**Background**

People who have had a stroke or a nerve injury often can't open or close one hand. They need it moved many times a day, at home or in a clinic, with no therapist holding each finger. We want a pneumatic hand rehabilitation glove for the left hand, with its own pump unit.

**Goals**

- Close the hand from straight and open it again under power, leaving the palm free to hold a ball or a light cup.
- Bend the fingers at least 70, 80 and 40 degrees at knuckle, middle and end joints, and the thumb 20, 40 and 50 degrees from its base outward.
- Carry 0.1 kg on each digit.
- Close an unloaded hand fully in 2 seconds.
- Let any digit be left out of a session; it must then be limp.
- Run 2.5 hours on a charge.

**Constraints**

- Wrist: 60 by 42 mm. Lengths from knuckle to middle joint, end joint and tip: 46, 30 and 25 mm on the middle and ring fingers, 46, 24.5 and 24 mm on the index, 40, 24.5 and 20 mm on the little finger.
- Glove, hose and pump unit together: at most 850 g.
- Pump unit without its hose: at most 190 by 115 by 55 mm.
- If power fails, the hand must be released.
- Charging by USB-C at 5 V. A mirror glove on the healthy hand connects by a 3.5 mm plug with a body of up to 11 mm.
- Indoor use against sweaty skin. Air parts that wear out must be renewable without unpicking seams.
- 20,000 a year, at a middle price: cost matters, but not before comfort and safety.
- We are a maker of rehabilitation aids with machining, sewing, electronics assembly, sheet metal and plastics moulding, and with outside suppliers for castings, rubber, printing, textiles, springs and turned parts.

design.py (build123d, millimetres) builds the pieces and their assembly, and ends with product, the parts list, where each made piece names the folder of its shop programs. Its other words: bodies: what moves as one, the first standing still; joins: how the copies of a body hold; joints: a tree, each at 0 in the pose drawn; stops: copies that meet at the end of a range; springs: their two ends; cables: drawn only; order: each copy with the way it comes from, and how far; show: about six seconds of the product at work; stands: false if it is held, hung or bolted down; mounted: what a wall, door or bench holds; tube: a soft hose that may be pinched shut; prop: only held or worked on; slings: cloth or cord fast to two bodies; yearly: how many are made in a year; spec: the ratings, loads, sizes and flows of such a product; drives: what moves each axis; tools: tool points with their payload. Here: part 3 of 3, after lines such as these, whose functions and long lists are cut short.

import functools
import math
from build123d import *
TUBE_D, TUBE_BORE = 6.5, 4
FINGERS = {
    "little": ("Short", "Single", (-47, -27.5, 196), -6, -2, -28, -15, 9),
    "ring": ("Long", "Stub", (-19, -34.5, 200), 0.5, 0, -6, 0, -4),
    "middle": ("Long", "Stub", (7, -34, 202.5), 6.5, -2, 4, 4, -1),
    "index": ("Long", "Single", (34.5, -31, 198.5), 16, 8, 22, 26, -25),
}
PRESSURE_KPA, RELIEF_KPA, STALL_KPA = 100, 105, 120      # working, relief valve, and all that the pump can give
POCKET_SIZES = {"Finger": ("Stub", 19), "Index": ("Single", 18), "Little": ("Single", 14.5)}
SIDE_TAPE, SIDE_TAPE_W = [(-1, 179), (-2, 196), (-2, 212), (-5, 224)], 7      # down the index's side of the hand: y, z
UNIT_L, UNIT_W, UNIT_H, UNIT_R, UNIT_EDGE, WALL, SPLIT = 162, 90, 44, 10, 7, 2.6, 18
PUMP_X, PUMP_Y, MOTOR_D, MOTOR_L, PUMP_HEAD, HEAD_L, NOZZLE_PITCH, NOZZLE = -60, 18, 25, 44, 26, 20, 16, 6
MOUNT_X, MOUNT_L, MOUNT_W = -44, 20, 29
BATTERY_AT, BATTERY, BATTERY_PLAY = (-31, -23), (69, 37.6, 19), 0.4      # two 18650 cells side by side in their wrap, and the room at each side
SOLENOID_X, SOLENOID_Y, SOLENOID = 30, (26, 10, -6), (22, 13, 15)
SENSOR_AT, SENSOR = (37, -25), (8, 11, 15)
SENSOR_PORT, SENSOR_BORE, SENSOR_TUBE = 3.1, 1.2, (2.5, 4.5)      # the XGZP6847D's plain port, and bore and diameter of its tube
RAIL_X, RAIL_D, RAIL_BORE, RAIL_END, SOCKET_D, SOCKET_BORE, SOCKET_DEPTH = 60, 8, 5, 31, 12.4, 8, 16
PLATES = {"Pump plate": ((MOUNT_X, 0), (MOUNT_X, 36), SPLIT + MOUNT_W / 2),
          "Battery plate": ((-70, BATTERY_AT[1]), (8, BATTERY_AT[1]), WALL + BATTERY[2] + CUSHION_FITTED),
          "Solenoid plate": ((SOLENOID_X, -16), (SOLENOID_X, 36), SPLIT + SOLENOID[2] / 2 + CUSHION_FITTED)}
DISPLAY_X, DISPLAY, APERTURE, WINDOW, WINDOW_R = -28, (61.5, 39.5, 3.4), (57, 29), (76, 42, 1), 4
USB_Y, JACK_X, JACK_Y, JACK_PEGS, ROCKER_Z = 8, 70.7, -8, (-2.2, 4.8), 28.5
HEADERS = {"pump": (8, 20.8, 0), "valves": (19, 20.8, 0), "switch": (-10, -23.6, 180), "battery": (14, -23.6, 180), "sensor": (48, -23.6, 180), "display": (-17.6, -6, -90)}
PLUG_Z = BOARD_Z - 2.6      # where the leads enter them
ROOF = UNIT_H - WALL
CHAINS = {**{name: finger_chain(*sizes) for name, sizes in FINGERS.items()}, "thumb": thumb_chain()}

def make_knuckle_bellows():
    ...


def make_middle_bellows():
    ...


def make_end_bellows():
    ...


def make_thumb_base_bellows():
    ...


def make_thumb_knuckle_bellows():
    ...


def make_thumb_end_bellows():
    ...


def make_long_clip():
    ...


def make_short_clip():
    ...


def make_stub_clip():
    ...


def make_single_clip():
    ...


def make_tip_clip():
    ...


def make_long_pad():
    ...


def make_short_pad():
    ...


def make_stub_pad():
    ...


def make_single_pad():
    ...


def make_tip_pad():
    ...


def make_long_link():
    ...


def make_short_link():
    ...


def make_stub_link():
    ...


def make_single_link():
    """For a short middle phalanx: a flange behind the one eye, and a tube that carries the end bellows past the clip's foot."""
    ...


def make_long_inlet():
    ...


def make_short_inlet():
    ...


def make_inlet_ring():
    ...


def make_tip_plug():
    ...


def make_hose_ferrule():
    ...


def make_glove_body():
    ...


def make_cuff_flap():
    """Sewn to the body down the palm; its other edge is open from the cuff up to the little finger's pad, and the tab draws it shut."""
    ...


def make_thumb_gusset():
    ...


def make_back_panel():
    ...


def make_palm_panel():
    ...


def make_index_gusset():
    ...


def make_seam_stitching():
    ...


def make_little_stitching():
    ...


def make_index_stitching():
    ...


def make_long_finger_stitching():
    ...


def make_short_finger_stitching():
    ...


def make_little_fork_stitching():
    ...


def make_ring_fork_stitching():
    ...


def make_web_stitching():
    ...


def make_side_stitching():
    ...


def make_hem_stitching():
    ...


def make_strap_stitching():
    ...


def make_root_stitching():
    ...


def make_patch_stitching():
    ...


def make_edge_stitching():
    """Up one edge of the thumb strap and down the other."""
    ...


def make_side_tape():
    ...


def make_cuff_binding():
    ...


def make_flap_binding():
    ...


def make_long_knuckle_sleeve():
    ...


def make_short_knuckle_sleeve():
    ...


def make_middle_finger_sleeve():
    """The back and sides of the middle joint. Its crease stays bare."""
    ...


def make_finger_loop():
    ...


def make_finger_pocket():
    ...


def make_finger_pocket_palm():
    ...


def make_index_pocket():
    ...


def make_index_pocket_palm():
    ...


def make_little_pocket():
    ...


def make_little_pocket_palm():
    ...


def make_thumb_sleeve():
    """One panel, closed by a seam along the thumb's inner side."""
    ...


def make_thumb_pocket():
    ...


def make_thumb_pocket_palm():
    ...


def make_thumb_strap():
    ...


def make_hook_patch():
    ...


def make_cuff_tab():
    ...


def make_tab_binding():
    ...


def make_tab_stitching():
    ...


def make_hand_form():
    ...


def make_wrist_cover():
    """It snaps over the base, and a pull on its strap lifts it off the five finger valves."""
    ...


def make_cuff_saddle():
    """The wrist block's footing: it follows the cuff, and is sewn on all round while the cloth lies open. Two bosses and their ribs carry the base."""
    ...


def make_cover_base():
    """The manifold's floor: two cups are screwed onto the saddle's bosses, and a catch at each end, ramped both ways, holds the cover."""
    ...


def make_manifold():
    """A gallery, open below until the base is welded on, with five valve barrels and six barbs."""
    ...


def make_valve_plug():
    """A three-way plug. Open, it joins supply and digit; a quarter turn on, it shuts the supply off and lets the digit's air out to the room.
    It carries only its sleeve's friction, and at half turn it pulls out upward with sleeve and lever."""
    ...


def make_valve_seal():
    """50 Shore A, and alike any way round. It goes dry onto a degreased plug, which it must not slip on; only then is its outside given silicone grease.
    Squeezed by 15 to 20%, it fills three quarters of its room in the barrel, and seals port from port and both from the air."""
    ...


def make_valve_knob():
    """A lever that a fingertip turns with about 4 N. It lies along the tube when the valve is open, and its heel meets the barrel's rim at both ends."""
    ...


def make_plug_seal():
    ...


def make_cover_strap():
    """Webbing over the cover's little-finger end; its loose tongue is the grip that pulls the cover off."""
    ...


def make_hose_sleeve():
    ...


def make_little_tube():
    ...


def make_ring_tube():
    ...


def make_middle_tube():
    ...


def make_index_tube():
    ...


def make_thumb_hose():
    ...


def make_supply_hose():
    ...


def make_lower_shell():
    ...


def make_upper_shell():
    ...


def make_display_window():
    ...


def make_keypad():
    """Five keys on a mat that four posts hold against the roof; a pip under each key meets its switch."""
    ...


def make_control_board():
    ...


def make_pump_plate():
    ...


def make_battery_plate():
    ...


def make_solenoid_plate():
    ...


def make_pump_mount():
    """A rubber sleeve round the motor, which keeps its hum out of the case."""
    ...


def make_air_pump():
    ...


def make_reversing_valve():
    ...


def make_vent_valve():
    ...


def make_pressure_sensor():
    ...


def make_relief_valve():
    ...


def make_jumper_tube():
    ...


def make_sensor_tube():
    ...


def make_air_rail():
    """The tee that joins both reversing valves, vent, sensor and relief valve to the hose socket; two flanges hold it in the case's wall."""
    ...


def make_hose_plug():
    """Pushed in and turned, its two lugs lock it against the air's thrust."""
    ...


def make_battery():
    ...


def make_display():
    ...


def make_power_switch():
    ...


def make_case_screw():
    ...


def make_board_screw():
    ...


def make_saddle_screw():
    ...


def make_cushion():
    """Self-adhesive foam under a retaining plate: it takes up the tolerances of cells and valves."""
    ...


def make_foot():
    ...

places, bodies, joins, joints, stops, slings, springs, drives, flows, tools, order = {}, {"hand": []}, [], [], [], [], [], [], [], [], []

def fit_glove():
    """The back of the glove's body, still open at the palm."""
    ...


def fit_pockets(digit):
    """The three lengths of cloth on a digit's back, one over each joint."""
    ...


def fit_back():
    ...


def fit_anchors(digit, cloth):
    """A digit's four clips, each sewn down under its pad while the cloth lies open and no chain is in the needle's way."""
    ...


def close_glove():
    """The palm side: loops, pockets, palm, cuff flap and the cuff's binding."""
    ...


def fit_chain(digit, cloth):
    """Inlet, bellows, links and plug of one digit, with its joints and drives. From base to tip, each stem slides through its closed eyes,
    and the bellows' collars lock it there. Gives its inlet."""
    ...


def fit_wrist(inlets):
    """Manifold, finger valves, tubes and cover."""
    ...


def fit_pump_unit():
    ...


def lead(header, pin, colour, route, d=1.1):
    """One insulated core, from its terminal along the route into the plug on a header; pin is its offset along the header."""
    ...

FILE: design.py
def wiring():
    """Leads from the lower shell lie in loops, long enough to be plugged in while the lid stands open on its rear edge."""
    cores, low = [], PLUG_Z - 4.5
    for pin, colour in ((1, "red"), (-1, "black")):
        x, z = PUMP_X - 3, SPLIT + 8 * pin
        cores.append(lead("pump", pin, colour, [(x, PUMP_Y, z), (x - 1.5, PUMP_Y - 4, z - pin), (x, 5, SPLIT + 3 + pin), (x + 7, pin - 4, low - 1), (MOUNT_X, pin - 7, low),
                                                (-4, pin - 7, low), (HEADERS["pump"][0] + pin - 2, 0, PLUG_Z - 1 + pin)], 1.4))
        for k, y in enumerate(SOLENOID_Y):
            x, y, z, seat, lane = SOLENOID_X + SOLENOID[0] / 2, y - 3 + pin, SPLIT + 5.5, 4 - 4 * k + pin, 4 - 5 * k + pin
            loop = [(x, y, z), (RAIL_X - 4, y, z), (RAIL_X, y, z), (RAIL_X + 4, y, (z + PLUG_Z) / 2), (RAIL_X, y, PLUG_Z), (RAIL_X - 4, y, PLUG_Z)]
            cores.append(lead("valves", seat, colour, [*loop, (SOLENOID_X + 6, lane, PLUG_Z - 0.5), (HEADERS["valves"][0] + seat + 5, lane, PLUG_Z - 0.5)]))
        x, y = 17 - UNIT_L / 2, 3.5 * pin
        cores.append(lead("switch", -1.25 * pin, "red", [(x, y, ROCKER_Z), (x + 3, y, ROCKER_Z + 0.5), (x + 12, pin - 7, PLUG_Z), (x + 24, pin - 10, PLUG_Z - 1), (-30, pin - 11, low),
                                                         (-22, pin - 10, low), (-14 + pin, pin - 6, PLUG_Z - 2)], 1.4))
    for pin, colour in ((2, "red"), (0, "black"), (-2, "white")):
        x, y = BATTERY_AT[0] + BATTERY[0] / 2, BATTERY_AT[1] + 10 - pin
        cores.append(lead("battery", pin, colour, [(x, y, 16), (x + 3, y, 16), (12 + pin, y + 7, 11), (12 + pin, 14, 8), (12 + pin, 18, 17), (12 + pin, 12, 24), (13 + pin, 2, 25),
                                                   (HEADERS["battery"][0] - pin, -7, PLUG_Z - 1)], 1.4))
    for pin, colour in zip((3, 1, -1, -3), ("black", "red", "blue", "yellow")):
        x, y, top = SENSOR_AT[0], SENSOR_AT[1] + pin / 2, SPLIT + SENSOR[2] / 2
        cores.append(lead("sensor", pin, colour, [(x, y, top), (x + 2, y, top + 1), (RAIL_X, y, top + 1), (RAIL_X + 12 - pin / 2, -16, top + 1), (RAIL_X + 10 - pin / 2, -4, top + 1),
                                                  (RAIL_X - 4, pin / 2 - 3, top + 2)], 0.9))
        x, y, top = DISPLAY_X - 11, HEADERS["display"][1] - pin, ROOF - DISPLAY[2]
        cores.append(lead("display", pin, colour, [(x, y - 4, top), (x - 2, y - 4, top - 1), (x - 9, y - 4, top - 1.2), (x - 12, y - 4, top - 4), (x - 9, y - 4, PLUG_Z + 1.2), (x + 2, y - 2, PLUG_Z + 0.6)], 0.9))
    return cores


fit_glove()
POCKETS = {digit: fit_pockets(digit) for digit in reversed(CHAINS)}
fit_back()
for name, backs in POCKETS.items():
    fit_anchors(name, backs)
close_glove()
fit_wrist({digit: fit_chain(digit, POCKETS[digit]) for digit in CHAINS})
fit_pump_unit()


def copies(piece, shape):
    return [frame * shape for frame in places[piece]]


if __name__ == "__main__":
    assembly = Compound(children=[
        *copies("Hand form", make_hand_form()),  # Hand form

        *copies("Glove body", make_glove_body()),  # Glove body
        *copies("Thumb gusset", make_thumb_gusset()),  # Thumb gusset
        *copies("Back panel", make_back_panel()),  # Back panel
        *copies("Palm panel", make_palm_panel()),  # Palm panel
        *copies("Index gusset", make_index_gusset()),  # Index gusset
        *copies("Seam stitching", make_seam_stitching()),  # Seam stitching
        *copies("Root stitching", make_root_stitching()),  # Root stitching
        *copies("Patch stitching", make_patch_stitching()),  # Patch stitching
        *copies("Edge stitching", make_edge_stitching()),  # Edge stitching
        *copies("Little stitching", make_little_stitching()),  # Little stitching
        *copies("Index stitching", make_index_stitching()),  # Index stitching
        *copies("Long finger stitching", make_long_finger_stitching()),  # Long finger stitching
        *copies("Short finger stitching", make_short_finger_stitching()),  # Short finger stitching
        *copies("Little fork stitching", make_little_fork_stitching()),  # Little fork stitching
        *copies("Ring fork stitching", make_ring_fork_stitching()),  # Ring fork stitching
        *copies("Web stitching", make_web_stitching()),  # Web stitching
        *copies("Side stitching", make_side_stitching()),  # Side stitching
        *copies("Hem stitching", make_hem_stitching()),  # Hem stitching
        *copies("Strap stitching", make_strap_stitching()),  # Strap stitching
        *copies("Tab stitching", make_tab_stitching()),  # Tab stitching
        *copies("Side tape", make_side_tape()),  # Side tape
        *copies("Cuff binding", make_cuff_binding()),  # Cuff binding
        *copies("Cuff flap", make_cuff_flap()),  # Cuff flap
        *copies("Flap binding", make_flap_binding()),  # Flap binding
        *copies("Cuff tab", make_cuff_tab()),  # Cuff tab
        *copies("Tab binding", make_tab_binding()),  # Tab binding
        *copies("Thumb sleeve", make_thumb_sleeve()),  # Thumb sleeve
        *copies("Thumb pocket", make_thumb_pocket()),  # Thumb pocket
        *copies("Thumb pocket palm", make_thumb_pocket_palm()),  # Thumb pocket palm
        *copies("Long knuckle sleeve", make_long_knuckle_sleeve()),  # Long knuckle sleeve
        *copies("Middle finger sleeve", make_middle_finger_sleeve()),  # Middle finger sleeve
        *copies("Finger loop", make_finger_loop()),  # Finger loop
        *copies("Finger pocket", make_finger_pocket()),  # Finger pocket
        *copies("Finger pocket palm", make_finger_pocket_palm()),  # Finger pocket palm
        *copies("Index pocket", make_index_pocket()),  # Index pocket
        *copies("Index pocket palm", make_index_pocket_palm()),  # Index pocket palm
        *copies("Little pocket", make_little_pocket()),  # Little pocket
        *copies("Little pocket palm", make_little_pocket_palm()),  # Little pocket palm
        *copies("Short knuckle sleeve", make_short_knuckle_sleeve()),  # Short knuckle sleeve
        *copies("Short clip", make_short_clip()),  # Short clip
        *copies("Short pad", make_short_pad()),  # Short pad
        *copies("Short inlet", make_short_inlet()),  # Short inlet
        *copies("Knuckle bellows", make_knuckle_bellows()),  # Knuckle bellows
        *copies("Short link", make_short_link()),  # Short link
        *copies("Middle bellows", make_middle_bellows()),  # Middle bellows
        *copies("Stub clip", make_stub_clip()),  # Stub clip
        *copies("Stub pad", make_stub_pad()),  # Stub pad
        *copies("Stub link", make_stub_link()),  # Stub link
        *copies("Single clip", make_single_clip()),  # Single clip
        *copies("Single pad", make_single_pad()),  # Single pad
        *copies("Single link", make_single_link()),  # Single link
        *copies("End bellows", make_end_bellows()),  # End bellows
        *copies("Tip clip", make_tip_clip()),  # Tip clip
        *copies("Tip pad", make_tip_pad()),  # Tip pad
        *copies("Tip plug", make_tip_plug()),  # Tip plug
        *copies("Long clip", make_long_clip()),  # Long clip
        *copies("Long pad", make_long_pad()),  # Long pad
        *copies("Long inlet", make_long_inlet()),  # Long inlet
        *copies("Long link", make_long_link()),  # Long link
        *copies("Thumb base bellows", make_thumb_base_bellows()),  # Thumb base bellows
        *copies("Thumb knuckle bellows", make_thumb_knuckle_bellows()),  # Thumb knuckle bellows
        *copies("Thumb end bellows", make_thumb_end_bellows()),  # Thumb end bellows
        *copies("Inlet ring", make_inlet_ring()),  # Inlet ring
        *copies("Cuff saddle", make_cuff_saddle()),  # Cuff saddle
        *copies("Saddle screw", make_saddle_screw()),  # Saddle screw
        *copies("Cover base", make_cover_base()),  # Cover base
        *copies("Manifold", make_manifold()),  # Manifold
        *copies("Wrist cover", make_wrist_cover()),  # Wrist cover
        *copies("Cover strap", make_cover_strap()),  # Cover strap
        *copies("Valve plug", make_valve_plug()),  # Valve plug
        *copies("Valve knob", make_valve_knob()),  # Valve knob
        *copies("Valve seal", make_valve_seal()),  # Valve seal
        *copies("Little tube", make_little_tube()),  # Little tube
        *copies("Ring tube", make_ring_tube()),  # Ring tube
        *copies("Middle tube", make_middle_tube()),  # Middle tube
        *copies("Index tube", make_index_tube()),  # Index tube
        *copies("Thumb hose", make_thumb_hose()),  # Thumb hose
        *copies("Supply hose", make_supply_hose()),  # Supply hose
        *copies("Hose sleeve", make_hose_sleeve()),  # Hose sleeve
        *copies("Hose ferrule", make_hose_ferrule()),  # Hose ferrule
        *copies("Thumb strap", make_thumb_strap()),  # Thumb strap
        *copies("Hook patch", make_hook_patch()),  # Hook patch
        *copies("Lower shell", make_lower_shell()),  # Lower shell
        *copies("Upper shell", make_upper_shell()),  # Upper shell
        *copies("Keypad", make_keypad()),  # Keypad
        *copies("Control board", make_control_board()),  # Control board
        *copies("Air pump", make_air_pump()),  # Air pump
        *copies("Pump mount", make_pump_mount()),  # Pump mount
        *copies("Air rail", make_air_rail()),  # Air rail
        *copies("Relief valve", make_relief_valve()),  # Relief valve
        *copies("Reversing valve", make_reversing_valve()),  # Reversing valve
        *copies("Vent valve", make_vent_valve()),  # Vent valve
        *copies("Pressure sensor", make_pressure_sensor()),  # Pressure sensor
        *copies("Jumper tube", make_jumper_tube()),  # Jumper tube
        *copies("Sensor tube", make_sensor_tube()),  # Sensor tube
        *copies("Battery", make_battery()),  # Battery
        *copies("Display", make_display()),  # Display
        *copies("Display window", make_display_window()),  # Display window
        *copies("Power switch", make_power_switch()),  # Power switch
        *copies("Pump plate", make_pump_plate()),  # Pump plate
        *copies("Battery plate", make_battery_plate()),  # Battery plate
        *copies("Solenoid plate", make_solenoid_plate()),  # Solenoid plate
        *copies("Cushion", make_cushion()),  # Cushion
        *copies("Board screw", make_board_screw()),  # Board screw
        *copies("Case screw", make_case_screw()),  # Case screw
        *copies("Foot", make_foot()),  # Foot
        *copies("Hose plug", make_hose_plug()),  # Hose plug
        *copies("Plug seal", make_plug_seal()),  # Plug seal
    ])


def made(material, finish, *names, **words):
    return {name: {"folder": name.lower().replace(" ", "_"), "material": material, "finish": finish, **words} for name in names}


def pose(share, digits=tuple(CHAINS)):
    """The digits opened by that share of their curl."""
    return {f"{digit} {name}": -round(share * drawn) for digit in digits for name, drawn, _, _ in CHAINS[digit]["joints"]}


ORANGE, BLACK_CLOTH, BLACK, MATT = "#ff6408 fabric", "#111111 fabric", "#161618 plastic", "#303134 plastic"
HOSE = {"material": "silicone", "finish": "black rubber", "tube": TUBE_D, "flexible": True}
TRIM = {"material": "fabric", "flexible": True}
product = {
    "name": "Pneumatic hand rehabilitation glove with pump unit",
    "yearly": 20000,
    "pieces": {
        # The cloth is fabric-faced neoprene. Every panel is die-cut flat with a lap for its flatlock seams, and keeps no shape of its own.
        **made("fabric", BLACK_CLOTH, "Glove body", "Cuff flap", "Thumb gusset", "Cuff tab", flexible=True),
        **made("fabric", "#262628 fabric", "Tab binding", "Cover strap", "Hook patch", flexible=True),
        **made("fabric", ORANGE, "Back panel", "Palm panel", "Index gusset", "Long knuckle sleeve", "Short knuckle sleeve", "Middle finger sleeve", "Finger loop", "Thumb sleeve", "Thumb strap", flexible=True),
        **made("fabric", ORANGE, *[f"{kind} pocket{side}" for kind in (*POCKET_SIZES, "Thumb") for side in ("", " palm")], flexible=True),
        **made("TPU", BLACK, "Knuckle bellows", "Middle bellows", "End bellows", "Thumb base bellows", "Thumb knuckle bellows", "Thumb end bellows", flexible=True),
        **made("stainless steel 304", "stainless steel", "Long clip", "Short clip", "Stub clip", "Single clip", "Tip clip"),
        **made("TPU", "black rubber", "Long pad", "Short pad", "Stub pad", "Single pad", "Tip pad"),
        **made("TPE", "black rubber", "Hose sleeve"),
        **made("TPU", BLACK, "Inlet ring"),
        **made("PP", BLACK, "Long link", "Short link", "Stub link", "Single link", "Long inlet", "Short inlet", "Tip plug", "Cuff saddle"),
        **made("ABS", BLACK, "Lower shell", "Upper shell"),
        **made("ABS", MATT, "Wrist cover", "Cover base", "Manifold"),
        **made("ABS", "white plastic", "Air rail", "Valve plug", "Valve knob"),
        **made("acetal (POM)", "white plastic", "Hose plug"),
        **made("rubber NBR", "black rubber", "Valve seal"),
        **made("foam", "dark grey rubber", "Cushion"),
        **made("silicone", "dark grey rubber", "Keypad"),
        **made("rubber EPDM", "black rubber", "Pump mount"),
        **made("PC", "clear", "Display window"),
        **made("galvanised steel DX51D", "zinc steel", *PLATES),
        **made("FR4", "green", "Control board"),
        **{name: {"bought": "silicone tube 4 x 6.5, cut to length", **HOSE} for name in ("Thumb hose", "Supply hose", "Jumper tube")},
        **{f"{digit.capitalize()} tube": {"bought": "polyurethane tube 4 x 6.5, cut to length", **HOSE, "material": "TPU"} for digit in FINGERS},
        **{f"{name} stitching": {"bought": "polyester sewing thread, orange", "finish": "#e85400 fabric", **TRIM}
           for name in ("Seam", "Root", "Patch", "Edge", "Little", "Index", "Long finger", "Short finger", "Little fork", "Ring fork", "Web", "Side")},
        **{f"{name} stitching": {"bought": "polyester sewing thread, black", "finish": "#38383a fabric", **TRIM} for name in ("Tab", "Hem", "Strap")},
        **{name: {"bought": "fold-over elastic binding 16 mm, cut to length", "finish": BLACK_CLOTH, **TRIM} for name in ("Cuff binding", "Flap binding")},
        "Side tape": {"bought": f"elastic tape {SIDE_TAPE_W} mm, cut to length", "finish": BLACK_CLOTH, **TRIM},
        "Sensor tube": {"bought": "silicone tube 2.5 x 4.5, cut to length", **HOSE, "tube": SENSOR_TUBE[1]},
        "Hose ferrule": {"bought": "crimp ferrule for hose of 6.5 mm, 6 long", "material": "stainless steel 304", "finish": "blackened steel"},
        "Hand form": {"bought": "left forearm and palm form, in place of the wearer's", "material": "foam", "finish": "#eab498 plastic", "prop": True},
        "Air pump": {"bought": "diaphragm air and vacuum pump, brushed DC motor 3.7 V 5 W with suppression capacitors, 5 L/min, +120 to -60 kPa", "finish": "zinc steel", "grams": 120},
        "Reversing valve": {"bought": "3/2 solenoid air valve 3.7 V 0.9 W", "finish": "zinc steel", "grams": 16},
        "Vent valve": {"bought": "2/2 solenoid air valve, normally open, 3.7 V 0.5 W", "finish": "zinc steel", "grams": 15},
        "Relief valve": {"bought": f"relief valve cartridge {RELIEF_KPA} kPa", "finish": "brass", "grams": 3},
        "Pressure sensor": {"bought": "pressure sensor module XGZP6847D, -100 to 300 kPa, I2C 3.3 V", "finish": "black plastic", "grams": 2},
        "Battery": {"bought": "lithium-ion pack 1S2P 18650, 3.7 V 5.2 Ah, with protection circuit and thermistor", "finish": "blue plastic", "grams": 98},
        "Display": {"bought": "OLED display module 2.42 inch, I2C 3.3 V 0.2 W", "finish": "black plastic", "grams": 16},
        "Power switch": {"bought": "SWITCH rocker"},
        "Plug seal": {"bought": "ORING 5.5x1.5", "material": "rubber NBR"},
        "Case screw": {"bought": "TAPPING 2.9x9.5"},
        "Board screw": {"bought": "TAPPING 2.2x6.5"},
        "Saddle screw": {"bought": "TAPPING 2.2x6.5", "material": "stainless steel 304"},
        "Foot": {"bought": "FOOT 10x3"},
    },
    "bodies": bodies, "joins": joins, "joints": joints, "stops": stops, "slings": slings, "springs": springs, "drives": drives, "tools": tools, "order": order,
    "show": [{"move": pose(share), "seconds": seconds} for share, seconds in ((0.9, 2), (0, 2), (0.6, 1.4), (0, 1.4))],
    # Rails: USB-C 5 V 0.8 A into the charger; cell 3.7 V through a 3 A fuse and the rocker switch, 1.8 A; 3.3 V 0.1 A from the regulator.
    # Pump 1.35 A, fill and draw valves 0.24 A each in turn, vent valve 0.14 A: a low-side MOSFET and a flyback diode each.
    # Plugs: pump JST PH 2, cell PH 3, the three valves on one PH 6, rocker XH 2. Pressure sensor and display share one I2C bus, and either fits either PH 4.
    # The rocker is the stop: it cuts every drive, and the vent valve falls open.
    # A digit whose own valve is shut is open to the room through that valve, so no digit keeps pressure or suction after a stop.
    "cables": wiring(),
    "stands": False, "mounted": ["Hand form-1"],      # worn on an arm, not fixed to a bench; the pump unit stands on its feet
    "spec": {"grams": 670, "volts": 3.7, "watts": 6, "run_hours": 2.5, "flows": flows,
             "loads": [{"in": copy, "bar": STALL_KPA / 100} for copy in ("Air rail-1", "Manifold-1", "Middle bellows-1")]},
}
